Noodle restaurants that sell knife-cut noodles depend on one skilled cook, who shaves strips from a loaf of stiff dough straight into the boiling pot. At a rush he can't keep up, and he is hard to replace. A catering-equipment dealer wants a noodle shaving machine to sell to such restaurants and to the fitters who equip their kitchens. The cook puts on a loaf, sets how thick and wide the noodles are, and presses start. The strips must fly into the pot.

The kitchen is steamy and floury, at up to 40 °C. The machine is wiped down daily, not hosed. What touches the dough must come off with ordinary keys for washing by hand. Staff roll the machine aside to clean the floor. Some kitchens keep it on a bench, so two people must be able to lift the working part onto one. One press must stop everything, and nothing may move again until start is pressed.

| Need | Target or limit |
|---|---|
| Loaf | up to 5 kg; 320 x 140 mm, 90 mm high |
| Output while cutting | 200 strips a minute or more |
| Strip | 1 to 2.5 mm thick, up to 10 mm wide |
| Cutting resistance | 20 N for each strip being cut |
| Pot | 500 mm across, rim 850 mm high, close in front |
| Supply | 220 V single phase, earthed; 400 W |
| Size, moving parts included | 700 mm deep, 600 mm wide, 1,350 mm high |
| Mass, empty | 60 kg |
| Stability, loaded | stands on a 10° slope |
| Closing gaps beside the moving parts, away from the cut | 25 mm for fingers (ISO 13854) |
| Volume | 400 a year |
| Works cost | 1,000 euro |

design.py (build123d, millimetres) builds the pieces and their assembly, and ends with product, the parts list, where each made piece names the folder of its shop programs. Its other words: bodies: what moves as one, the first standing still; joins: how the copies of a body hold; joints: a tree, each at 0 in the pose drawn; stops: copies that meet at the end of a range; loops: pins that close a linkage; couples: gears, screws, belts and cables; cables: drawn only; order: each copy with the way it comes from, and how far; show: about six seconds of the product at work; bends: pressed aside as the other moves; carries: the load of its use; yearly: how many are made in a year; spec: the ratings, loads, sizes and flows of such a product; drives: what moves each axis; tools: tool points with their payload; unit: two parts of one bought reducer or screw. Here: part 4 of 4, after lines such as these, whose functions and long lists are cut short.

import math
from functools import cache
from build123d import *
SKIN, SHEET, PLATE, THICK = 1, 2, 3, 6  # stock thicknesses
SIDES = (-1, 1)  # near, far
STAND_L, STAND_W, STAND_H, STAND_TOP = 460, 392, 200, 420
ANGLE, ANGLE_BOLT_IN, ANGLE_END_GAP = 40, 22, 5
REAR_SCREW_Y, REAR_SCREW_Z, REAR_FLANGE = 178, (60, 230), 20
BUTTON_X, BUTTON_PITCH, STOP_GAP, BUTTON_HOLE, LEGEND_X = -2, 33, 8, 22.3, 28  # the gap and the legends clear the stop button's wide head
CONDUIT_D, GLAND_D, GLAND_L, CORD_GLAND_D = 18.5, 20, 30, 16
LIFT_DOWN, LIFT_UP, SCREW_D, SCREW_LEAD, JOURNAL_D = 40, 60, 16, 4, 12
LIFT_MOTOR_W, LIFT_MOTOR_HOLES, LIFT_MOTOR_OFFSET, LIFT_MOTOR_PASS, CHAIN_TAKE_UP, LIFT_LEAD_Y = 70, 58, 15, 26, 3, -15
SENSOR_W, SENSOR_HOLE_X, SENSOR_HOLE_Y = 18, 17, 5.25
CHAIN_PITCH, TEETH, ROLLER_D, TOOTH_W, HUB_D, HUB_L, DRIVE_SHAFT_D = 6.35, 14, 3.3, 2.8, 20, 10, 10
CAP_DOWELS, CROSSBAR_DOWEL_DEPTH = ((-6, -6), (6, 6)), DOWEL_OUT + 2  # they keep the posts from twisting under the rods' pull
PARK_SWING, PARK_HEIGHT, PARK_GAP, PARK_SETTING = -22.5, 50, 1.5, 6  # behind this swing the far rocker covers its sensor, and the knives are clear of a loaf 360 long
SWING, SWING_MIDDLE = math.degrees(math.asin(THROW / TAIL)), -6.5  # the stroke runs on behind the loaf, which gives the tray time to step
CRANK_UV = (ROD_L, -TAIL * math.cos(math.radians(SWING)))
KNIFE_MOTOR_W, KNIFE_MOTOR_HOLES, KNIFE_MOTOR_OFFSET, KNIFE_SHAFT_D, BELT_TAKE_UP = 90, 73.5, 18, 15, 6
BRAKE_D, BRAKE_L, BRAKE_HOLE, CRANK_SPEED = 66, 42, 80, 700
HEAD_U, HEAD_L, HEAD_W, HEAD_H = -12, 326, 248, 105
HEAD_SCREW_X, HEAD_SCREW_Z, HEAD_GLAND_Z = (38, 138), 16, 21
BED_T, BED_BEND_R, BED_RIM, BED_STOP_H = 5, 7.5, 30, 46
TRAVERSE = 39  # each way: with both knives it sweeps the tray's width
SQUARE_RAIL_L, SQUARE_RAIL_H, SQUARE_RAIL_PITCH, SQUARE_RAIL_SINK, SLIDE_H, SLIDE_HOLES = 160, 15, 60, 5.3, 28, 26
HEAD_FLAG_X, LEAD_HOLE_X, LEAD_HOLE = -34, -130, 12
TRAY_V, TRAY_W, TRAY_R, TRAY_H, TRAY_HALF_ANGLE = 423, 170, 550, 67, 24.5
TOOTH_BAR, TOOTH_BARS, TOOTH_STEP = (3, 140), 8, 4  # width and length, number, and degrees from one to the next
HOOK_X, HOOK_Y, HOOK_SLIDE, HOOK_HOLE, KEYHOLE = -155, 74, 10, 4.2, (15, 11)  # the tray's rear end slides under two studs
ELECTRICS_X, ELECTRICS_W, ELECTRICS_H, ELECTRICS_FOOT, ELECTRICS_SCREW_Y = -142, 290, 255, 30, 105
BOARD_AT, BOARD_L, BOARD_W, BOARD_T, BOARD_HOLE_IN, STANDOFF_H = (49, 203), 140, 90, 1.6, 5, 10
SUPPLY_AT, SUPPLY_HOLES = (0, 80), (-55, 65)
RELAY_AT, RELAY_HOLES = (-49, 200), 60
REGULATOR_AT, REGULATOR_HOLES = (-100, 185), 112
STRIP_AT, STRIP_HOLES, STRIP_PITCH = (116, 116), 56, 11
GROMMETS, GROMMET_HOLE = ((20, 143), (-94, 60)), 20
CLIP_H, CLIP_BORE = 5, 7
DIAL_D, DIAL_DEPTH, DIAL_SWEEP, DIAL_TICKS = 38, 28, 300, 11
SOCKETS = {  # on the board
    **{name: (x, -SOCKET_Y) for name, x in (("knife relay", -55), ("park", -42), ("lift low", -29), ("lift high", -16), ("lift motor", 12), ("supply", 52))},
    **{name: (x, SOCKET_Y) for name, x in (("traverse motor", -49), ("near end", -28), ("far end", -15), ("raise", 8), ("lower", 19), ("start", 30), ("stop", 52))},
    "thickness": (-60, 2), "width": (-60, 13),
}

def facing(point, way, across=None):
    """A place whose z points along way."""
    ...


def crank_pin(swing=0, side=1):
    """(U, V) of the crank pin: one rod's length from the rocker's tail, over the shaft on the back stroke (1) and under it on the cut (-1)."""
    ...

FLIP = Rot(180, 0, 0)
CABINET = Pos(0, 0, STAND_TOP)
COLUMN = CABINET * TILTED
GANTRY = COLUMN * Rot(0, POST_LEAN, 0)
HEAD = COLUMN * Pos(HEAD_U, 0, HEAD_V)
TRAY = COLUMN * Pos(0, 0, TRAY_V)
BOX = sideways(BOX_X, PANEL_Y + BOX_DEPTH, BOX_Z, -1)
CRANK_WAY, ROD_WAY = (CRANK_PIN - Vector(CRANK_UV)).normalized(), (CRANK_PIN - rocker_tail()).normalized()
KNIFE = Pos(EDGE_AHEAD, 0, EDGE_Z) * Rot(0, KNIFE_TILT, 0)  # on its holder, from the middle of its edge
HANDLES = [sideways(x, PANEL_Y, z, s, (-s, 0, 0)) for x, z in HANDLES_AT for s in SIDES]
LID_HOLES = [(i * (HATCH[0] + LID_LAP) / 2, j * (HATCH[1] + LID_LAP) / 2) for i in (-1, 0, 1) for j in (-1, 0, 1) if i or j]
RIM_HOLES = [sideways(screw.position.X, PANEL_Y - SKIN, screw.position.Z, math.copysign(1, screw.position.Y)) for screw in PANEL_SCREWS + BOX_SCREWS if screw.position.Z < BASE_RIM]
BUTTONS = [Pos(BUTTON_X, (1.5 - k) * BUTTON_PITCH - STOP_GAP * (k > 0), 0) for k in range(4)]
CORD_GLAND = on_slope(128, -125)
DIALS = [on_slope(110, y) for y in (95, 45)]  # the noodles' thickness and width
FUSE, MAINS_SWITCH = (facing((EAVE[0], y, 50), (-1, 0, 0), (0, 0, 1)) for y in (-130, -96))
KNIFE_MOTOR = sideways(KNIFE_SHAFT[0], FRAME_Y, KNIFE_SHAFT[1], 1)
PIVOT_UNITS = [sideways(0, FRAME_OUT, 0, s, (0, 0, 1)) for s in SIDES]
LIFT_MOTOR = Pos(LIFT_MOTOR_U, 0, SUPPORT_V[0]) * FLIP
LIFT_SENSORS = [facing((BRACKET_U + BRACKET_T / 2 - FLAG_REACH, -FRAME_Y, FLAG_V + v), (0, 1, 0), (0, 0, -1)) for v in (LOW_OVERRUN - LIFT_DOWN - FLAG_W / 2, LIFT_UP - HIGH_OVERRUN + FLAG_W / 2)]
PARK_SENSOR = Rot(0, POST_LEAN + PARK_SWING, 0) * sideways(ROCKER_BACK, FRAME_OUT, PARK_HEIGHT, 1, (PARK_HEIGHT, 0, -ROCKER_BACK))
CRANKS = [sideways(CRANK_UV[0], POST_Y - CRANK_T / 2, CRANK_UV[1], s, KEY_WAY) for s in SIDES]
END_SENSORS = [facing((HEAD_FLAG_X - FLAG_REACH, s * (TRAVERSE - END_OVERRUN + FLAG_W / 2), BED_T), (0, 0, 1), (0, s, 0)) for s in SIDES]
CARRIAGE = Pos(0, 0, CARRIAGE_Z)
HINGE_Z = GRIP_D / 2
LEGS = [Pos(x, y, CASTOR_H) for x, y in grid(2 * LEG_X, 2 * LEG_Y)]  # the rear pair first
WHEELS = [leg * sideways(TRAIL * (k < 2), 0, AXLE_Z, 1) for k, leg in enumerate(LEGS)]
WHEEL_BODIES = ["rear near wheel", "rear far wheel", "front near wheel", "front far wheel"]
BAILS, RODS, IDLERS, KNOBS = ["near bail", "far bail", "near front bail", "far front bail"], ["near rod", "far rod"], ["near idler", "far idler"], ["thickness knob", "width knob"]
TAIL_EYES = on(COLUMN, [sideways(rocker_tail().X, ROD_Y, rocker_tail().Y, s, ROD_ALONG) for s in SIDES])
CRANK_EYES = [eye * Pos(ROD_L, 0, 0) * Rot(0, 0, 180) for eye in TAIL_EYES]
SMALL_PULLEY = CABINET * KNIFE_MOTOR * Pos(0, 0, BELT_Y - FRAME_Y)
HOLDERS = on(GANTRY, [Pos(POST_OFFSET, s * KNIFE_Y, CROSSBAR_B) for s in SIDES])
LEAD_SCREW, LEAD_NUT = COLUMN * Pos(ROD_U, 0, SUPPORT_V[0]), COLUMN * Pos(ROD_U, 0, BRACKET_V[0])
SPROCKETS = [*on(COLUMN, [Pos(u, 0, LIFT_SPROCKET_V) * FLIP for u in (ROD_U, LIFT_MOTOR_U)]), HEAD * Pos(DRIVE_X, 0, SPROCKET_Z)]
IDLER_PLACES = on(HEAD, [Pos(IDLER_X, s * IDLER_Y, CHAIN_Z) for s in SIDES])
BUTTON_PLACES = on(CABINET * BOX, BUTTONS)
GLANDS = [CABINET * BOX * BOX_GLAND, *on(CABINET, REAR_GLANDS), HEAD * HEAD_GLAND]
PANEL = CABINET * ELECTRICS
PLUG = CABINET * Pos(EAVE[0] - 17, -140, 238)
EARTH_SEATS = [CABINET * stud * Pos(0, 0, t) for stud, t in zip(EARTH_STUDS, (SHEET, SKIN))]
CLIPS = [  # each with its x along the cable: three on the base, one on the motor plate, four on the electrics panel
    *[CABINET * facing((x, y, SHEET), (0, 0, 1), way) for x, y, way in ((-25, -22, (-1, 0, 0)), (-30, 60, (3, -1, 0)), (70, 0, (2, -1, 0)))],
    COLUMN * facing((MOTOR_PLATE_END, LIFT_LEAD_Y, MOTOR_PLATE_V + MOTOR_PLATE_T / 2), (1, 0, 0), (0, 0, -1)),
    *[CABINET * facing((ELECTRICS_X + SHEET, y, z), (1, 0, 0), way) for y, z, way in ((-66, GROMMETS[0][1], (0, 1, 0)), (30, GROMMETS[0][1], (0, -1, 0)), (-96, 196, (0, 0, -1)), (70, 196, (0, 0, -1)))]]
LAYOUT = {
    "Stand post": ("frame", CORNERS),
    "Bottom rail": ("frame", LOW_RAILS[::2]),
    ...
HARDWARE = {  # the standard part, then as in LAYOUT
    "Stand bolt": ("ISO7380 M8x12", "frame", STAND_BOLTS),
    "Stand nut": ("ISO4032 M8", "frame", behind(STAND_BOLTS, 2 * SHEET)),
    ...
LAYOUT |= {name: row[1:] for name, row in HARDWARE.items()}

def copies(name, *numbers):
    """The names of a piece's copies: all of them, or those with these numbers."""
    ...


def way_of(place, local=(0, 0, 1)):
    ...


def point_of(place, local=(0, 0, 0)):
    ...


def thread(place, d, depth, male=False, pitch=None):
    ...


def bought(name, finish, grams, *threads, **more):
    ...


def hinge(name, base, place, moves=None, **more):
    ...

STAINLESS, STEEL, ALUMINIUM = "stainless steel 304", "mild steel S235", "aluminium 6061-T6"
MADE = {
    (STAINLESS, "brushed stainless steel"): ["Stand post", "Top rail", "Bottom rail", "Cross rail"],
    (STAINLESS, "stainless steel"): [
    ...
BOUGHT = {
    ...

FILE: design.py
    "Power supply": bought("enclosed power supply 220 V to 24 V 6.5 A 150 W", "aluminium", 480, *[thread(Pos(x, 0, 0) * FLIP, 3, 6) for x in SUPPLY_HOLES]),
    "Knife relay": bought("power relay, 24 V coil, two poles 250 V 25 A", "black plastic", 90),
    "Speed controller": bought("motor speed controller 220 V 150 W with run capacitor", "light grey plastic", 260),
    "Terminal strip": bought("covered terminal strip, four poles, 250 V 15 A", "black plastic", 30),
    **{name: bought(f"self-adhesive nylon slot brush, {length} long", "black plastic", 8, material="PA6", flexible=True) for name, length in (("Post brush", 132), ("Notch brush", 108), ("Head brush", 164))},
    "Cable clip": bought("self-adhesive cable clip for 7 mm", "white plastic", 1, material="PA6"),
    "Earth lock washer": bought("toothed lock washer DIN 6798 A 5.3", "zinc steel", 0.3),
    "Earth lug": bought("ring terminal M5 for a 1.5 mm2 earth wire", "tin", 2),
}
PIECES = {name: {"folder": name.lower().replace(" ", "_"), "material": material, "finish": finish} for (material, finish), names in MADE.items() for name in names}
BLACK = ("Leg lock nut", "Tray screw", "Gusset screw", "Holder screw", "Ring set screw", "Key set screw", "Pulley set screw", "Sprocket set screw", "Crank pin", "Tail pin")
PIECES |= BOUGHT | {name: {"bought": row[0], "finish": "blackened steel" if name in BLACK else "stainless steel"} for name, row in HARDWARE.items()}
for piece in ("Pilot pin", "Leg nut", "Leg lock nut", "Tray screw", "Gusset screw", "Holder screw"):  # A2, the dark ones black-oxided
    PIECES[piece]["material"] = STAINLESS
for piece in ("Rim nut", "Rear nut", "Lid nut", "Lip nut", "Box nut", "Tray nut", "Earth stud"):  # the precipitation-hardened kind, which clinches in 304 sheet
    PIECES[piece]["material"] = "stainless steel 17-4PH"

BODIES = {
    "frame": ["Base-1"],
    "plug": ["Plug-1"],
    "gantry": ["Crossbar-1"],
    "crank": ["Cross shaft-1", "Large pulley-1"],
    "knife motor": ["Knife motor shaft-1", "Small pulley-1"],
    "lead screw": ["Lead screw-1", "Foot bearing inner-1", "Sprocket spacer-1"],
    "lift motor": ["Lift motor shaft-1"],
    "lift": ["Lift bracket-1", "Lift flag-1", "Nut block-1", "Lead nut-1", "Top block-1", "Bed-1", "Head cover-1", "Gland bracket-1", "Traverse motor-1", "Bed grommet-1", "Traverse chain-1"],
    "traverse motor": ["Traverse motor shaft-1"],
    "carriage": ["Carriage-1", "Traverse flag-1", "Chain anchor-1", "Chain comb-1", "Cradle-1", "Stiffener-1", "Tray body-1", "Tray skin-1"],
}
for piece, (owners, places) in LAYOUT.items():
    for copy, owner in zip(copies(piece), [owners] * len(places) if isinstance(owners, str) else owners):
        BODIES.setdefault(owner, []).append(copy)


# Cables
WORLD, OUT, IN = Pos(), (0, 0, 1), (0, 0, -1)
ABOVE, BELOW, AHEAD, ASTERN, NEAR, FAR = (0, 0, 1), (0, 0, -1), (1, 0, 0), (-1, 0, 0), (0, -1, 0), (0, 1, 0)
WIRE_D, LEAD_D, MOTOR_LEAD_D, CORD_D = 2.5, 3, 4.5, 6.5
BROWN, BLUE, GREEN, RED, SHEATH, GREY = (f"{colour} plastic" for colour in ("#7a4a21", "#2456b3", "#7fae2a", "#c0281e", "black", "grey"))


def via(frame, *stations, body="frame"):
    """Points of a cable from pairs of point and way in a frame."""
    return [[body, point_of(frame, point), way_of(frame, tuple(Vector(way).normalized()))] for point, way in zip(stations[::2], stations[1::2])]


def beside(points, dy):
    return [[body, [x, round(y + dy, 3), z], way] for body, (x, y, z), way in points]


def cable(d, finish, *runs):
    return {"d": d, "finish": finish, "through": [point for run in runs for point in run]}


def socket(name, dx=0):
    """The top of a plug in one of the board's sockets, on the electrics panel."""
    return (BOARD_AT[0] + SOCKETS[name][0] + dx, BOARD_AT[1] + SOCKETS[name][1], STANDOFF_H - SHEET + BOARD_T + 7)


def arch(a, b, top):
    """From one terminal on the electrics panel over to another."""
    way = (Vector(b[:2]) - Vector(a[:2])).normalized()
    bend = min(top - max(a[2], b[2]), (Vector(b[:2]) - Vector(a[:2])).length / 2)
    crown = [tuple(Vector(*end[:2], top) + way * bend * s) for end, s in ((a, 1), (b, -1))]
    crown = crown[: 1 + (math.dist(*crown) > 2)]
    return via(PANEL, a, OUT, *[part for point in crown for part in (point, way)], b, IN)


def pole(number, side):
    """The terminal strip: 0 earth, 1 neutral, 2 live, 3 live after fuse and switch."""
    return (STRIP_AT[0] + 6 * side, STRIP_AT[1] + (number - 1.5) * STRIP_PITCH, 14)


def supply_terminal(number):
    """0 earth, 1 neutral, 2 live, 3 minus, 4 plus."""
    return (SUPPLY_AT[0] + 72, SUPPLY_AT[1] + (number - 2) * 12, 16)


def relay_terminal(x, y):
    return (RELAY_AT[0] + x, RELAY_AT[1] + y, 36)


def from_mechanism(name, dx, dy, top):
    """Through the upper grommet to a socket."""
    x, y = GROMMETS[0][0] + dx, GROMMETS[0][1] + dy
    return via(PANEL, (x, y, -4), OUT) + arch((x, y, socket(name)[2]), socket(name), top)


def from_above(name):
    """Down the rear cover's slope into a socket of the board's upper row."""
    x, y, z = socket(name)
    return via(PANEL, (x, y + 15, z + 15), (0, -1, 0), (x, y, z), IN)


def clipped(number, across=0):
    """Through one of the cable clips."""
    return via(CLIPS[number], (0, across, CLIP_H), AHEAD)


MOUTH, NECK, THROAT = (0, 0, GLAND_L - 15), (0, 0, GLAND_L), (0, 0, -9)
HEAD_HOSE = [
    *via(GLANDS[3], MOUTH, OUT, NECK, OUT, body="lift"), *via(WORLD, (-222, 0, 956), (-3, 0, -2.6), body="lift"),
    *via(WORLD, (-260, 3, 872), BELOW, (-212, 5, 798), (9, 0, -5)), *via(GLANDS[2], NECK, IN, MOUTH, IN)]
BUTTON_HOSE = [
    *via(GLANDS[0], MOUTH, OUT, NECK, OUT), *via(WORLD, (-166, -226, 745), (-6, 1, 7), (-255, -150, 816), (-4, 9, 2), (-232, -62, 806), (8, 3, -4.5)),
    *via(GLANDS[1], NECK, IN, MOUTH, IN)]
DOWN_THE_HOSE = via(GLANDS[3], THROAT, OUT, body="lift") + HEAD_HOSE + via(GLANDS[2], THROAT, IN) + via(CABINET, (-142, 5, 281), ASTERN)
CORD = [  # it hangs over its gland, and in a bight behind the cabinet; its three cores part under the terminal strip's cover
    *via(PLUG, (0, 0, -1), OUT, body="plug"),
    *via(CABINET, (-214, -164, 278), (8, -3, 5), (-178, -152, 298), (1, 6, 0), (-200, -70, 281), (-3, 9, -1.5), (-232, 30, 240), (0, 5, -8), (-233, 20, 40), NEAR),
    *via(CABINET, (-233, -30, 170), (0, -1, 5), (-235, -100, 262), (0, -5, 2), (-235, -146, 272), (0, -6, 1), (-232, -172, 298), ABOVE, (-222, -149, 321), (2, 6, 0)),
    *via(CABINET * CORD_GLAND, (0, 0, 25), IN, (0, 0, -8), IN),
    *via(PANEL, (STRIP_AT[0] + 19, 210, 24), (0, -1, -0.3), (STRIP_AT[0] + 19, STRIP_AT[1] + 24, 8), (0, -1, 0), (STRIP_AT[0] + 11, STRIP_AT[1] + 2, 7), (-1, -1, 0))]


def from_end_sensor(side):
    y, z = side * (SQUARE_RAIL_L / 2 + 16), BED_T + SENSOR_W / 2
    return via(HEAD * END_SENSORS[side > 0], SENSOR_LEAD, AHEAD, body="lift") + via(
        HEAD, (-74, y, z), ASTERN, (-112, y, z), ASTERN, (-136, y - side * 24, z), (0, -side, 0), (-136, side * 22, HEAD_GLAND_Z), (0, -side, 0), body="lift")


def from_button(number):
    """From a button's terminals up the back of the box, and through the hose into the cabinet."""
    x, depth, top = BUTTON_X + (0, -4, 4, 8)[number], -38 - 3 * LEAD_D, BUTTONS[0].position.Y + 12
    rise = [via(CABINET * BOX, (x, y, depth), (0, 1, 0))[0] for y in sorted({BUTTONS[number].position.Y + 12, top})]
    return via(BUTTON_PLACES[number], (0, 0, -38), IN) + rise + via(GLANDS[0], THROAT, OUT) + BUTTON_HOSE + via(GLANDS[1], THROAT, IN)


def from_dial(dial, name, lane):
    """From a dial's back, over the top of the electrics panel, and down to its socket."""
    x, y, z = socket(name)
    return via(CABINET * dial, (0, 0, -DIAL_DEPTH), IN) + via(
        PANEL, (16 - dial.position.Y, ELECTRICS_H - lane, 18), AHEAD, (x - lane, y + 16, z + 12), (0.4, -1, 0.2), (x, y, z), IN)


SENSOR_LEAD, LUG_MOUTH = (1.5 * SENSOR_W, 0, SENSOR_W / 2), (0, 18, 2.5)

# Supply rails
#   220 V, 1.9 A, fused T4 A: plug, cord, terminal strip, fuse, switch; then the 24 V supply, and through the knife relay the speed controller,
#   whose eight-core lead feeds and earths the knife motor (1.4 A), reads its tacho, and lifts its brake (0.1 A) straight from the relay's terminals.
#   The controller's knob is set at the works. Fuse, switch and stud come with their wires on; these are closed at the strip, through the hatch.
#   Earth: cord, terminal strip; from there to a stud in the base, a stud in the rear cover, the supply and the speed controller.
#   24 V, 6.5 A: supply to the board's "supply" socket. It feeds the five sensors (10 mA each), the 5 V regulator and the stop button's loop.
#   24 V held, 0.1 A: through the stop button and K1's own holding contact, which only the start button bridges. It feeds the coils of K1 and of the
#   knife relay, so that stop cuts all three drives and sets the brake, and they stay cut. Start pressed once makes ready; pressed again it begins the cut.
#   24 V drives: through K1's second contact, to bridge U3 (lift motor, 2.4 A, limited to 3.2 A) and bridge U4 (traverse motor, 2 A, limited to 2.9 A).
#   A suppressor diode behind the board's fuse takes what the motors give back as they brake.
#   5 V, 50 mA: both dials, both motors' encoders, and controller U2, with inputs for these and for raise, lower, start, park, lift low, lift high,
#   near end and far end, each on the socket of that name. The limit sensors are normally closed, so a broken lead halts its slide; so does a stall.
#   Plugs: JST VH for the supply and the motors, XH for sensors and green buttons, XA for stop, PH for the dials and the relay's coil; a lead fits only sockets of its own kind.
#   Leads to buttons and the relay's coil have two cores, those to sensors and dials three, to the 24 V motors five; each is one cable
CABLES = [
    *[cable(CONDUIT_D, SHEATH, hose) for hose in (HEAD_HOSE, BUTTON_HOSE)],
    cable(CORD_D, SHEATH, CORD),
    cable(WIRE_D, BROWN, via(PANEL, pole(2, -1), OUT, (113, 106, 42), (0.3, -1, 0), (130, 64, 36), (0, -1, 0)), via(CABINET * FUSE, (0, 0, -30), OUT)),
    cable(WIRE_D, BROWN, via(CABINET * FUSE, (0, 5, -27), FAR), via(CABINET * MAINS_SWITCH, (0, -9, -27), FAR)),
    cable(WIRE_D, BROWN, via(CABINET * MAINS_SWITCH, (9, 0, -30), AHEAD), via(PANEL, (98, 112, 50), (0.2, 1, 0), pole(3, 1), IN)),
    *[cable(WIRE_D, colour, arch(pole(k, -1), supply_terminal(n), 32)) for k, n, colour in ((0, 0, GREEN), (1, 1, BLUE), (3, 2, BROWN))],
    cable(WIRE_D, GREEN, via(PANEL, pole(0, -1), OUT, (110, 84, 26), (0, -1, 0), (102, 26, 36), (-0.2, -1, 0.4)), via(EARTH_SEATS[0], LUG_MOUTH, NEAR)),
    cable(WIRE_D, GREEN, via(PANEL, pole(0, 1), OUT, (122, 94, 46), OUT, (102, 90, 64), ASTERN, (68, 84, 70), ASTERN), via(EARTH_SEATS[1], LUG_MOUTH, NEAR)),
    cable(WIRE_D, GREEN, arch(supply_terminal(0), (REGULATOR_AT[0], REGULATOR_AT[1] - 40, 44), 58)),
    *[cable(WIRE_D, colour, arch(supply_terminal(n), relay_terminal(x, 0), 52)) for n, x, colour in ((1, -8, BLUE), (2, 8, BROWN))],
    *[cable(WIRE_D, colour, arch(relay_terminal(x, 16), (REGULATOR_AT[0] + x, REGULATOR_AT[1] + 40, 44), 58)) for x, colour in ((-8, BLUE), (8, BROWN))],
    cable(CORD_D, GREY, via(PANEL, (GROMMETS[1][0] + 8, REGULATOR_AT[1] - 50, 36), (0, -1, 0), (GROMMETS[1][0], GROMMETS[1][1] + 28, 36), (0, -1, 0), (*GROMMETS[1], 4), IN, (*GROMMETS[1], -6), IN),
          via(CABINET, (-58, 69, 8), (3, -1, -0.2)), clipped(1), clipped(2), via(CABINET * KNIFE_MOTOR, (-KNIFE_MOTOR_OFFSET - 29, 29, -140), (1, -1, 0))),
    *[cable(WIRE_D, colour, arch(supply_terminal(n), socket("supply", dx), 40)) for n, dx, colour in ((3, 2, SHEATH), (4, -2, RED))],
    cable(LEAD_D, GREY, arch(socket("knife relay"), relay_terminal(0, -16), 50)),
    cable(MOTOR_LEAD_D, SHEATH, via(COLUMN * LIFT_MOTOR, (LIFT_MOTOR_W / 2 - 3 - LIFT_MOTOR_OFFSET, 0, -105), AHEAD), via(COLUMN, (140, LIFT_LEAD_Y / 3, 10), (0, -0.2, -1)), clipped(3),
          via(CABINET, (22, -17, 45), (-1, 0, -3)), clipped(0), via(CABINET, (-80, -24, 7), ASTERN, (-122, -24, 50), ABOVE, (-122, -24, 122), ABOVE), from_mechanism("lift motor", 4, -3, 38)),
    cable(LEAD_D, SHEATH, via(COLUMN * LIFT_SENSORS[0], SENSOR_LEAD, AHEAD), via(CABINET, (-131, -87, 141), (-0.3, 1, 0)), clipped(4, -1.6), via(CABINET, (-127, -34, 144), FAR), from_mechanism("lift low", 2, 3, 32)),
    cable(LEAD_D, SHEATH, via(COLUMN * LIFT_SENSORS[1], SENSOR_LEAD, AHEAD), via(CABINET, (-110, -99, 241), (-2, 0, -1)), clipped(6), via(CABINET, (-135, -96, 170), BELOW), clipped(4, 1.6),
          via(CABINET, (-126, -32, 149), FAR), from_mechanism("lift high", -1, 5, 34)),
    cable(LEAD_D, SHEATH, via(COLUMN * PARK_SENSOR, (0, 0, -11), IN), via(CABINET, (-118, 78, 238), (-1, -0.6, -2)), clipped(7), via(CABINET, (-135, 70, 166), BELOW), clipped(5), via(CABINET, (-127, -4, 143), NEAR),
          from_mechanism("park", -4, -1, 32)),
    cable(MOTOR_LEAD_D, SHEATH, via(HEAD, (LEAD_HOLE_X, 0, -5), OUT, (LEAD_HOLE_X, 0, BED_T + 2), OUT, body="lift"), DOWN_THE_HOSE, from_above("traverse motor")),
    *[cable(LEAD_D, SHEATH, from_end_sensor(s), beside(DOWN_THE_HOSE, 4 * s), from_above(name)) for s, name in zip(SIDES, ("near end", "far end"))],
    *[cable(LEAD_D, GREY if n else RED, from_button(n), from_above(name)) for n, name in enumerate(("stop", "raise", "lower", "start"))],
    *[cable(LEAD_D, GREY, from_dial(*run)) for run in zip(DIALS, ("thickness", "width"), (13, 9))],
]


# Order of assembly
def put(name, way=None, travel=40, only=(), **more):
    """Steps that put a piece's copies: from one way, or each from its own z (way None) or from behind it (way -1)."""
    steps = {}
    for k, copy in enumerate(copies(name, *only)):
        own = way if isinstance(way, (list, tuple)) else [v * (way or 1) + 0 for v in way_of(LAYOUT[name][1][int(copy.split("-")[-1]) - 1])]
        steps.setdefault(tuple(own), []).append(copy)
    return [{"put": names, "from": list(own), "travel": travel, **more} for own, names in steps.items()]


def unit(names, way, travel=60, **more):
    """One step for the parts of a bought unit, or for a group."""
    return [{"put": names, "from": list(way), "travel": travel, **more}]


def by_way(names, *moves):
    """A step along several straight moves (way, length), from the place outward."""
    return [{"put": names, "path": [[v * length for v in way] for way, length in moves]}]


def first(*names):
    return [{"put": list(names)}]


def group(name, *steps):
    return [{"group": name, "steps": [step for some in steps for step in some]}]


def each(*steps):
    return [step for some in steps for step in some]


def minus(way):
    return [-v for v in way]

ALONG_U, ALONG_V, ALONG_POST = way_of(COLUMN, (1, 0, 0)), way_of(COLUMN), way_of(GANTRY)
BOTH, CORNER_LEGS = ((1, NEAR), (2, FAR)), (1, 3, 4, 2)


def numbers(first_number, count):
    return tuple(range(first_number, first_number + count))


def earth_point(number):
    return each(put("Earth stud", -1, only=(number,)), *[put(part, only=(number,)) for part in ("Earth lug", "Earth lock washer", "Earth nut")])


ORDER = each(
    *[group(f"corner {n}", first(f"Stand post-{n}"), put("Corner plate", BELOW, only=(n,)), put("Leg nut", only=(leg,))) for n, leg in enumerate(CORNER_LEGS, 1)],
    first("Bottom rail-1"),
    unit(["@corner 1"], NEAR), unit(["@corner 2"], NEAR), put("Top rail", FAR, only=(1,)),
    put("Stand bolt", only=(1, 3, 6, 8)), put("Stand nut", only=(1, 3, 6, 8)),
    put("Cross rail", FAR), put("Stand bolt", only=(2, 4, 5, 7)), put("Stand nut", only=(2, 4, 5, 7)),
    unit(["@corner 3"], FAR), unit(["@corner 4"], FAR), put("Stand bolt", only=(10, 12, 13, 15)), put("Stand nut", only=(10, 12, 13, 15)),
    put("Bottom rail", ABOVE, STAND_H + ANGLE, only=(2,)), put("Top rail", ABOVE, only=(2,)), put("Stand bolt", only=(9, 11, 14, 16)),
    *[by_way(copies("Stand nut", n, n + 5), (NEAR, 60), (way, STAND_H / 2 - ANGLE / 2), (AHEAD, STAND_L)) for n, way in ((9, ABOVE), (11, BELOW))],
    put("Leg", BELOW, 40), put("Leg lock nut", BELOW, 130),
    *[unit([f"{part}-{n}" for part in ("Swivel plate", "Swivel fork", "Swivel wheel", "Swivel tyre")], BELOW) for n in (1, 2)],
    *[unit([f"{part}-{n}" for part in ("Rigid castor", "Rigid wheel", "Rigid tyre")], BELOW) for n in (1, 2)],

    group("base", first("Base-1"), put("Weld nut"), put("Pilot pin", -1), put("Rim nut"), earth_point(1), put("Cable clip", only=(1, 2, 3))),
    unit(["@base"], ABOVE), put("Cabinet bolt", travel=STAND_H + ANGLE),

    group("slide", first("Lift bracket-1"), put("Dowel", only=(5, 6)),
          *[unit([f"Round rail-{n}", *copies("Guide block", 2 * n - 1, 2 * n)], ALONG_U) for n in (1, 2)], put("Round rail screw"),
          put("Nut block", ALONG_U), put("Nut block screw", travel=50), unit(["Lead screw-1", "Lead nut-1"], minus(ALONG_V), 120), put("Lead nut screw"),
          put("Lift flag", NEAR), put("Flag screw", only=(1, 2))),
    group("motor plate", first("Motor plate-1"), unit(["Foot bearing outer-1", "Foot bearing inner-1"], ALONG_V), put("Retainer", ALONG_V), put("Retainer screw"), put("Buffer", only=(1,)), put("Cable clip", only=(4,))),
    *[group(f"{side} frame", first(f"{side.title()} frame-1"), put("Roof nut", only=(2 * n - 1, 2 * n)), put("Frame nut", only=numbers(3 * n - 2, 3)),
            unit([f"Flange bearing-{n}", f"Bearing ring-{n}"], minus(way)), put("Bearing bolt", only=(2 * n - 1, 2 * n)), put("Bearing nut", only=(2 * n - 1, 2 * n)),
            unit([f"Pivot bearing-{n}", f"Pivot ring-{n}"], way), put("Pivot bolt", only=numbers(4 * n - 3, 4)), put("Pivot nut", only=numbers(4 * n - 3, 4)),
            put("Pivot pin", travel=60, only=(n,)), put("Pivot washer", only=(n + 2,)), put("Pivot screw", only=(n + 2,)),
            put("Stay", only=numbers(3 * n - 2, 3)), put("Stay screw", only=numbers(3 * n - 2, 3)), sensors)
      for n, way, side, sensors in ((1, NEAR, "near", put("Limit sensor", only=(1, 2)) + put("Lift sensor screw")), (2, FAR, "far", put("Park sensor", FAR) + put("Park sensor nut")))],
    *[group(f"rocker {n}", first(f"Post-{n}"), put("Post cap", only=(n,)), put("Rocker plate", minus(way), only=(n,)), put("Dowel", only=(2 * n + 5, 2 * n + 6))) for n, way in BOTH],
    *[group(f"rod {n}", first(f"Pull rod-{n}"), put("Rod lock nut", -1, only=(n, n + 2)),
            unit([f"Rod end-{n}", f"Rod end ball-{n}"], way_of(TAIL_EYES[0], (-1, 0, 0))), unit([f"Rod end-{n + 2}", f"Rod end ball-{n + 2}"], way_of(TAIL_EYES[0], (1, 0, 0)))) for n in (1, 2)],
    group("chassis", first("Support plate-1"), put("Dowel", only=numbers(1, 4)),
          unit(["@slide"], minus(ALONG_U)), put("Guide screw"), put("Steady", ALONG_V, 130), put("Steady screw"),
          unit(["@motor plate"], minus(ALONG_V)), put("Motor plate screw"),
          unit(["Lift motor-1", "Lift motor shaft-1"], ALONG_V), put("Lift motor screw"),  # these are eased and tightened again once the chain is on
          put("Sprocket spacer", minus(ALONG_V)), put("Sprocket", only=(1, 2)), put("Sprocket nut"), put("Sprocket set screw", only=(1, 2), travel=12),
          [{"put": ["Lift chain-1"], "in_place": "wound"}],
          unit(["@far frame"], FAR), put("Tie bar", NEAR), unit(["Knife motor-1", "Knife motor shaft-1"], NEAR), put("Knife motor bolt"),
          unit(["@near frame"], NEAR), put("Chassis screw"), put("Tie screw"),
          put("Cross shaft", FAR, 320), put("Key", travel=12), put("Large pulley", FAR), put("Small pulley", FAR), put("Key set screw", only=(3,), travel=36), put("Pulley set screw", travel=16),
          [{"put": ["Belt-1"], "in_place": "wound"}],  # round the small pulley, and sideways on to the large one, which has no flange
          put("Crank"), put("Key set screw", only=(1, 2), travel=36), put("Ring set screw", travel=160),
          *[unit([f"@rocker {n}"], way) for n, way in BOTH], put("Pivot washer", only=(1, 2)), put("Pivot screw", only=(1, 2)),
          put("Rod spacer"), *[unit([f"@rod {n}"], way) for n, way in BOTH], put("Crank pin"), put("Tail pin", travel=45), put("Tail nut", travel=19)),
    unit(["@chassis"], ABOVE), put("Frame screw"), put("Handle backing", NEAR), put("Far backing", FAR), put("Backing screw"),

    group("electrics", first("Electrics panel-1"), put("Standoff", -1), put("Electrics nut"), put("Panel nut", travel=20), put("Cable clip", only=numbers(5, 4)), [{"put": copies("Panel grommet"), "from": list(ASTERN), "travel": 20}],
          put("Power supply", ASTERN), put("Supply screw"), put("Knife relay", ASTERN), put("Speed controller", ASTERN), put("Terminal strip", ASTERN), put("Electrics screw"),
          put("Control board", ASTERN), put("Board screw")),
    unit(["@electrics"], ABOVE), put("Foot screw"),

    *[group(f"{side} wall", first(f"{side.title()} panel-1"), put("Rear nut", only=(2 * n - 1, 2 * n), travel=8), put("Box nut") * (n == 1)) for n, side in ((1, "near"), (2, "far"))],
    unit(["@near wall"], NEAR), unit(["@far wall"], FAR), *[unit([f"{part}-{n}" for part in ("Handle plate", "Bail", "Grip")], way) for n, way in enumerate((NEAR, FAR) * 2, 1)], put("Handle screw"),
    group("front", first("Front cover-1"), put("Lip nut")), unit(["@front"], AHEAD), put("Side screw"),
    group("roof", first("Roof-1"), put("Post brush")), unit(["@roof"], ALONG_V, 460), put("Roof screw"), put("Column cap", ALONG_V, 90), put("Cap screw"),

    put("Top block", ALONG_V), put("Top block screw", travel=45), *[put("Gusset", way, only=(n,)) for n, way in BOTH], put("Gusset screw"), put("Head spacer"),
    group("carriage", first("Carriage-1"), put("Tray post"), put("Tray post screw"),
          put("Traverse flag", minus(ALONG_V)), put("Flag screw", only=(3, 4)), put("Buffer", only=(2, 3))),
    group("traverse", first("Bed-1"), put("Bed grommet", ALONG_V), put("Gland bracket", minus(ALONG_U)), put("Gland bracket screw"), put("Conduit gland", only=(4,)), put("Gland nut", only=(4,), travel=12),
          unit(["Traverse motor-1", "Traverse motor shaft-1"], minus(ALONG_V)), put("Traverse motor screw"),
          put("Sprocket", only=(3,)), put("Sprocket set screw", only=(3,), travel=12), put("Limit sensor", only=(3, 4)), put("End sensor screw"),
          *[unit([f"Square rail-{n}", f"Slide block-{n}"], ALONG_V) for n in (1, 2)],
          *[put("Square rail screw", only=only, aside={block: [0, shift, 0] for block in copies("Slide block")}) for only, shift in ((numbers(1, 4), TRAVERSE), (numbers(5, 2), -TRAVERSE))]),
    unit(["@traverse"], ALONG_V), put("Bed screw"),
    put("Idler stud"), *[unit([f"Idler bearing-{n}", f"Idler-{n}"], ALONG_V) for n in (1, 2)], put("Idler screw"), [{"put": ["Traverse chain-1"], "in_place": "wound"}],
    group("comb", first("Chain comb-1"), put("Comb nut")), by_way(["@comb"], (minus(ALONG_U), 8), (ALONG_V, 60)), put("Chain anchor", ALONG_V), unit(["@carriage"], ALONG_V), put("Slide screw"), put("Anchor screw"),
    group("hood", first("Head cover-1"), put("Head brush", minus(ALONG_V), HEAD_H)), unit(["@hood"], ALONG_V, 140), put("Head cover screw"),
    put("Collar"), group("cradle", first("Cradle-1"), put("Stiffener", minus(ALONG_V)), put("Tray stud")), unit(["@cradle"], ALONG_V), put("Cradle screw"),
    group("tray", first("Tray body-1"), put("Tray nut"), put("Tray skin", ALONG_V, 70), put("Tooth bar", ALONG_V)), by_way(["@tray"], (ALONG_U, HOOK_SLIDE), (ALONG_V, 60)), put("Tray screw"),

    group("knives", first("Crossbar-1"), put("Knife holder", -1), put("Holder washer"), put("Holder screw")),
    unit(["@knives"], ALONG_POST), put("Crossbar screw"), put("Knife"), put("Knife screw"),  # set 5 mm over the tray, with the lift at its top

    group("button box", first("Button box-1"), put("Box cheek", ASTERN, only=(1,)), put("Box cheek", AHEAD, only=(2,)),
          *[unit([f"{kind} button-{n}", f"{kind} cap-{n}"], NEAR) for kind, n in (("Stop", 1), ("Jog", 1), ("Jog", 2), ("Start", 1))], put("Button nut", only=numbers(1, 4)), put("Legend plate"),
          put("Conduit gland", only=(1,)), put("Gland nut", only=(1,), travel=9)),
    unit(["@button box"], NEAR), put("Box screw", travel=10),
    group("back", first("Rear cover-1"), put("Lid nut", travel=10), earth_point(2), put("Notch brush", -1), put("Conduit gland", only=(2, 3)), put("Gland nut", only=(2, 3), travel=12),
          put("Cord gland", way_of(CORD_GLAND)), put("Cord gland nut", minus(way_of(CORD_GLAND)), 10), put("Fuse holder", ASTERN), put("Fuse holder nut"), put("Mains switch", ASTERN),
          *[unit([f"Dial-{n}", f"Dial knob-{n}"], way_of(DIALS[0])) for n in (1, 2)], put("Button nut", only=numbers(5, 3))),
    unit(["@back"], ASTERN), put("Rear screw"),  # all leads are then closed through the hatch
    group("lid", first("Service lid-1"), put("Lid gasket", AHEAD)), unit(["@lid"], ASTERN), put("Lid screw"), put("Plug", ASTERN),
)


def joined(name, others, how):
    """Each copy of a piece with the copy that stands at the same place in others."""
    return [[copy, other, how] for copy, other in zip(copies(name), others)]


WALLS = ["Near panel-1", "Far panel-1"]
JOINS = each(
    joined("Corner plate", copies("Stand post"), "weld"), [[f"Leg nut-{leg}", f"Corner plate-{n}", "weld"] for n, leg in enumerate(CORNER_LEGS, 1)],  # TIG
    joined("Weld nut", ["Base-1"] * 4, "weld"),  # projection welds
    joined("Box cheek", ["Button box-1"] * 2, "weld"),  # laser
    joined("Post cap", copies("Post"), "weld"), joined("Rocker plate", copies("Post"), "weld"),  # TIG
    joined("Stiffener", ["Cradle-1"], "weld"),  # spot welds
    joined("Tray stud", ["Stiffener-1"] * 2, "weld"),  # TIG plug welds from below
    joined("Tray skin", ["Tray body-1"], "weld"),  # laser, ground flush
    joined("Tooth bar", ["Tray skin-1"] * TOOTH_BARS, "weld"),  # laser, all round, so that no dough creeps under
    joined("Pilot pin", ["Base-1"] * 2, "weld"),  # TIG plug welds from below
    joined("Earth stud", ["Base-1", "Rear cover-1"], "press"),
    joined("Frame nut", ["Near frame-1"] * 3 + ["Far frame-1"] * 3, "press"), joined("Panel nut", ["Electrics panel-1"] * 2, "press"),
    joined("Rim nut", ["Base-1"] * len(RIM_HOLES), "press"), joined("Roof nut", ["Near frame-1"] * 2 + ["Far frame-1"] * 2, "press"), joined("Comb nut", ["Chain comb-1"] * 2, "press"),
    joined("Rear nut", [wall for wall in WALLS for _ in REAR_SCREW_Z], "press"), joined("Lid nut", ["Rear cover-1"] * len(LID_HOLES), "press"),
    joined("Box nut", WALLS[:1] * 2, "press"), joined("Lip nut", ["Front cover-1"] * 2, "press"), joined("Tray nut", ["Tray body-1"] * 2, "press"),
    joined("Standoff", ["Electrics panel-1"] * 4, "press"), joined("Electrics nut", ["Electrics panel-1"] * 6, "press"),
    joined("Dowel", ["Support plate-1"] * 4 + ["Lift bracket-1"] * 2 + [cap for cap in copies("Post cap") for _ in CAP_DOWELS], "press"),
    joined("Post brush", ["Roof-1"] * 2, "glue"), joined("Notch brush", ["Rear cover-1"] * 2, "glue"), joined("Head brush", ["Head cover-1"] * 2, "glue"),
    joined("Cable clip", ["Base-1"] * 3 + ["Motor plate-1"] + ["Electrics panel-1"] * 4, "glue"),
    joined("Legend plate", ["Button box-1"] * 4, "glue"), joined("Lid gasket", ["Service lid-1"], "glue"),
)

CRANK_AXIS, PIVOT_AXIS = COLUMN * CRANKS[1], COLUMN * PIVOT_UNITS[1]
JOINTS = [
    hinge("crank", "frame", CRANK_AXIS),
    hinge("swing", "frame", PIVOT_AXIS, "gantry", range=[math.floor(SWING_MIDDLE - SWING), math.ceil(SWING_MIDDLE + SWING)]),  # the crank fixes the stroke
    *[hinge(rod, "crank", eye) for rod, eye in zip(RODS, CRANK_EYES)],
    hinge("knife motor", "frame", SMALL_PULLEY),
    {"name": "lift", "type": "slide", "on": "frame", "moves": "lift", "at": point_of(LEAD_NUT), "axis": ALONG_V, "range": [-LIFT_DOWN, LIFT_UP]},
    hinge("lead screw", "frame", LEAD_SCREW),
    hinge("lift motor", "frame", COLUMN * LIFT_MOTOR * FLIP),
    {"name": "traverse", "type": "slide", "on": "lift", "moves": "carriage", "at": point_of(HEAD * CARRIAGE), "axis": FAR, "range": [-TRAVERSE, TRAVERSE]},
    hinge("traverse motor", "lift", SPROCKETS[2]),
    *[hinge(idler, "lift", place) for idler, place in zip(IDLERS, IDLER_PLACES)],
    *[hinge(bail, "frame", CABINET * handle * facing((0, 0, HINGE_Z), (1, 0, 0)), range=[0, 90], holds_by=[f"Handle plate-{n}", f"Bail-{n}"]) for n, bail, handle in zip((1, 2, 3, 4), BAILS, HANDLES)],
    *[hinge(swivel, "frame", leg) for swivel, leg in zip(("near swivel", "far swivel"), LEGS)],
    *[hinge(knob, "frame", CABINET * dial, range=[-DIAL_SWEEP / 2, DIAL_SWEEP / 2], holds_by=[f"Dial-{n}", f"Dial knob-{n}"]) for n, knob, dial in zip((1, 2), KNOBS, DIALS)],
    *[hinge(wheel, base, place) for wheel, base, place in zip(WHEEL_BODIES, ("near swivel", "far swivel", "frame", "frame"), WHEELS)],
    hinge("plug", "frame", PLUG, type="ball", slack=True),  # no joint: it dangles on its cord
]
MM_A_DEGREE = TEETH * CHAIN_PITCH / 360
CUTTING_FORCE, EDGES = 20, [point_of(holder * KNIFE) for holder in HOLDERS]  # newtons on each knife, an estimate
PARKED = [round(CRANK_WAY.get_signed_angle(crank_pin(PARK_SWING, side) - Vector(CRANK_UV))) % 360 for side in (1, -1)]  # the crank's angles between which the tray may move
NOODLE_W, NOODLE_T, FIRST_LIFT = 11, 3, 50


def strokes(*steps):
    moves, angle = [], PARKED[0]
    for turn, step in enumerate(steps, 1):
        for to, feed in ((PARKED[0] + 360 * turn, {}), (PARKED[1] + 360 * turn, step)):
            moves.append({"move": {"crank": to, **feed}, "seconds": round((to - angle) / CRANK_SPEED, 3), "steady": True})
            angle = to
    return moves


product = {
    "name": "Noodle shaving machine",
    "yearly": 400,
    "pieces": PIECES,
    "bodies": BODIES,
    "joins": JOINS,
    "joints": JOINTS,
    "stops": [  # hard stops; in use the sensors halt both slides 2 to 4 mm short of them, and the buffers have room to give
        {"joint": "lift", "at": -LIFT_DOWN, "between": ["Lift bracket-1", "Buffer-1"]},
        {"joint": "lift", "at": LIFT_UP, "between": ["Nut block-1", "Steady-1"]},
        {"joint": "traverse", "at": -TRAVERSE, "between": ["Buffer-2", "Bed-1"]},
        {"joint": "traverse", "at": TRAVERSE, "between": ["Buffer-3", "Bed-1"]},
        *[{"joint": bail, "at": 90, "between": [f"Bail-{n}", f"Handle plate-{n}"]} for n, bail in zip((1, 2, 3, 4), BAILS)],
    ],
    "loops": [{"between": [rod, "gantry"], "at": point_of(eye), "axis": FAR} for rod, eye in zip(RODS, TAIL_EYES)],
    "couples": [
        {"follows": "knife motor", "drive": "crank", "between": ["Small pulley-1", "Large pulley-1"], "belt": "Belt-1"},
        {"follows": "lead screw", "drive": "lift", "ratio": -360 / SCREW_LEAD, "between": ["Lead screw-1", "Lead nut-1"], "unit": True},
        {"follows": "lift motor", "drive": "lead screw", "between": ["Sprocket-2", "Sprocket-1"], "belt": "Lift chain-1"},
        {"follows": "traverse motor", "drive": "traverse", "ratio": 1 / MM_A_DEGREE, "between": ["Sprocket-3", "Chain comb-1"], "belt": "Traverse chain-1"},  # the comb stands in the chain, which runs with it
        *[{"follows": idler, "drive": "traverse motor", "between": [f"Idler-{n}", "Sprocket-3"], "belt": "Traverse chain-1"} for n, idler in zip((1, 2), IDLERS)],
    ],
    "bends": [[f"{brush}-{n}", f"{post}-{n}"] for brush, post in (("Post brush", "Post"), ("Notch brush", "Post"), ("Head brush", "Tray post")) for n in (1, 2)],
    "drives": [
        {"joint": "crank", "by": ["Knife motor-1", "Knife motor shaft-1"], "rated": 9.8, "peak": 15, "speed": CRANK_SPEED, "brake": True},  # 117 strokes a minute; the brake stops and holds the knives
        {"joint": "lift", "by": ["Lift motor-1", "Lift motor shaft-1"], "rated": 290, "peak": 385, "speed": 33},  # a step of 1 to 3 mm between two cuts; the bridge's current limit sets the peak, and the thread locks itself
        {"joint": "traverse", "by": ["Traverse motor-1", "Traverse motor shaft-1"], "rated": 100, "peak": 150, "speed": 148},  # a step of up to 11 mm between two cuts
    ],
    "tools": [
        {"on": "Tray skin-1", "at": point_of(TRAY, (0, 0, TRAY_H)), "payload_kg": 5},
        {"on": "Knife-1", "at": EDGES[0], "payload_kg": 0},
    ],
    "carries": [{"on": ["Tray skin-1"], "newtons": 50}],
    "cables": CABLES,
    "order": ORDER,
    "show": [
        {"move": {"crank": PARKED[0]}, "seconds": 0.3},
        {"move": {"lift": FIRST_LIFT, "traverse": -3 * NOODLE_W}, "seconds": 1.6, "steady": True},
        *strokes(*[{"traverse": k * NOODLE_W} for k in range(-2, 4)], {"lift": FIRST_LIFT + NOODLE_T}, {"traverse": 2 * NOODLE_W}, {"traverse": NOODLE_W}),
    ],
    "spec": {
        "grams": 55000,
        "size": [None, None, 1170],
        "volts": 220,
        "watts": 400,
        "loads": [{"on": knife, "newtons": CUTTING_FORCE, "way": way_of(GANTRY, (-1, 0, 0)), "at": edge} for knife, edge in zip(copies("Knife"), EDGES)],
    },
}
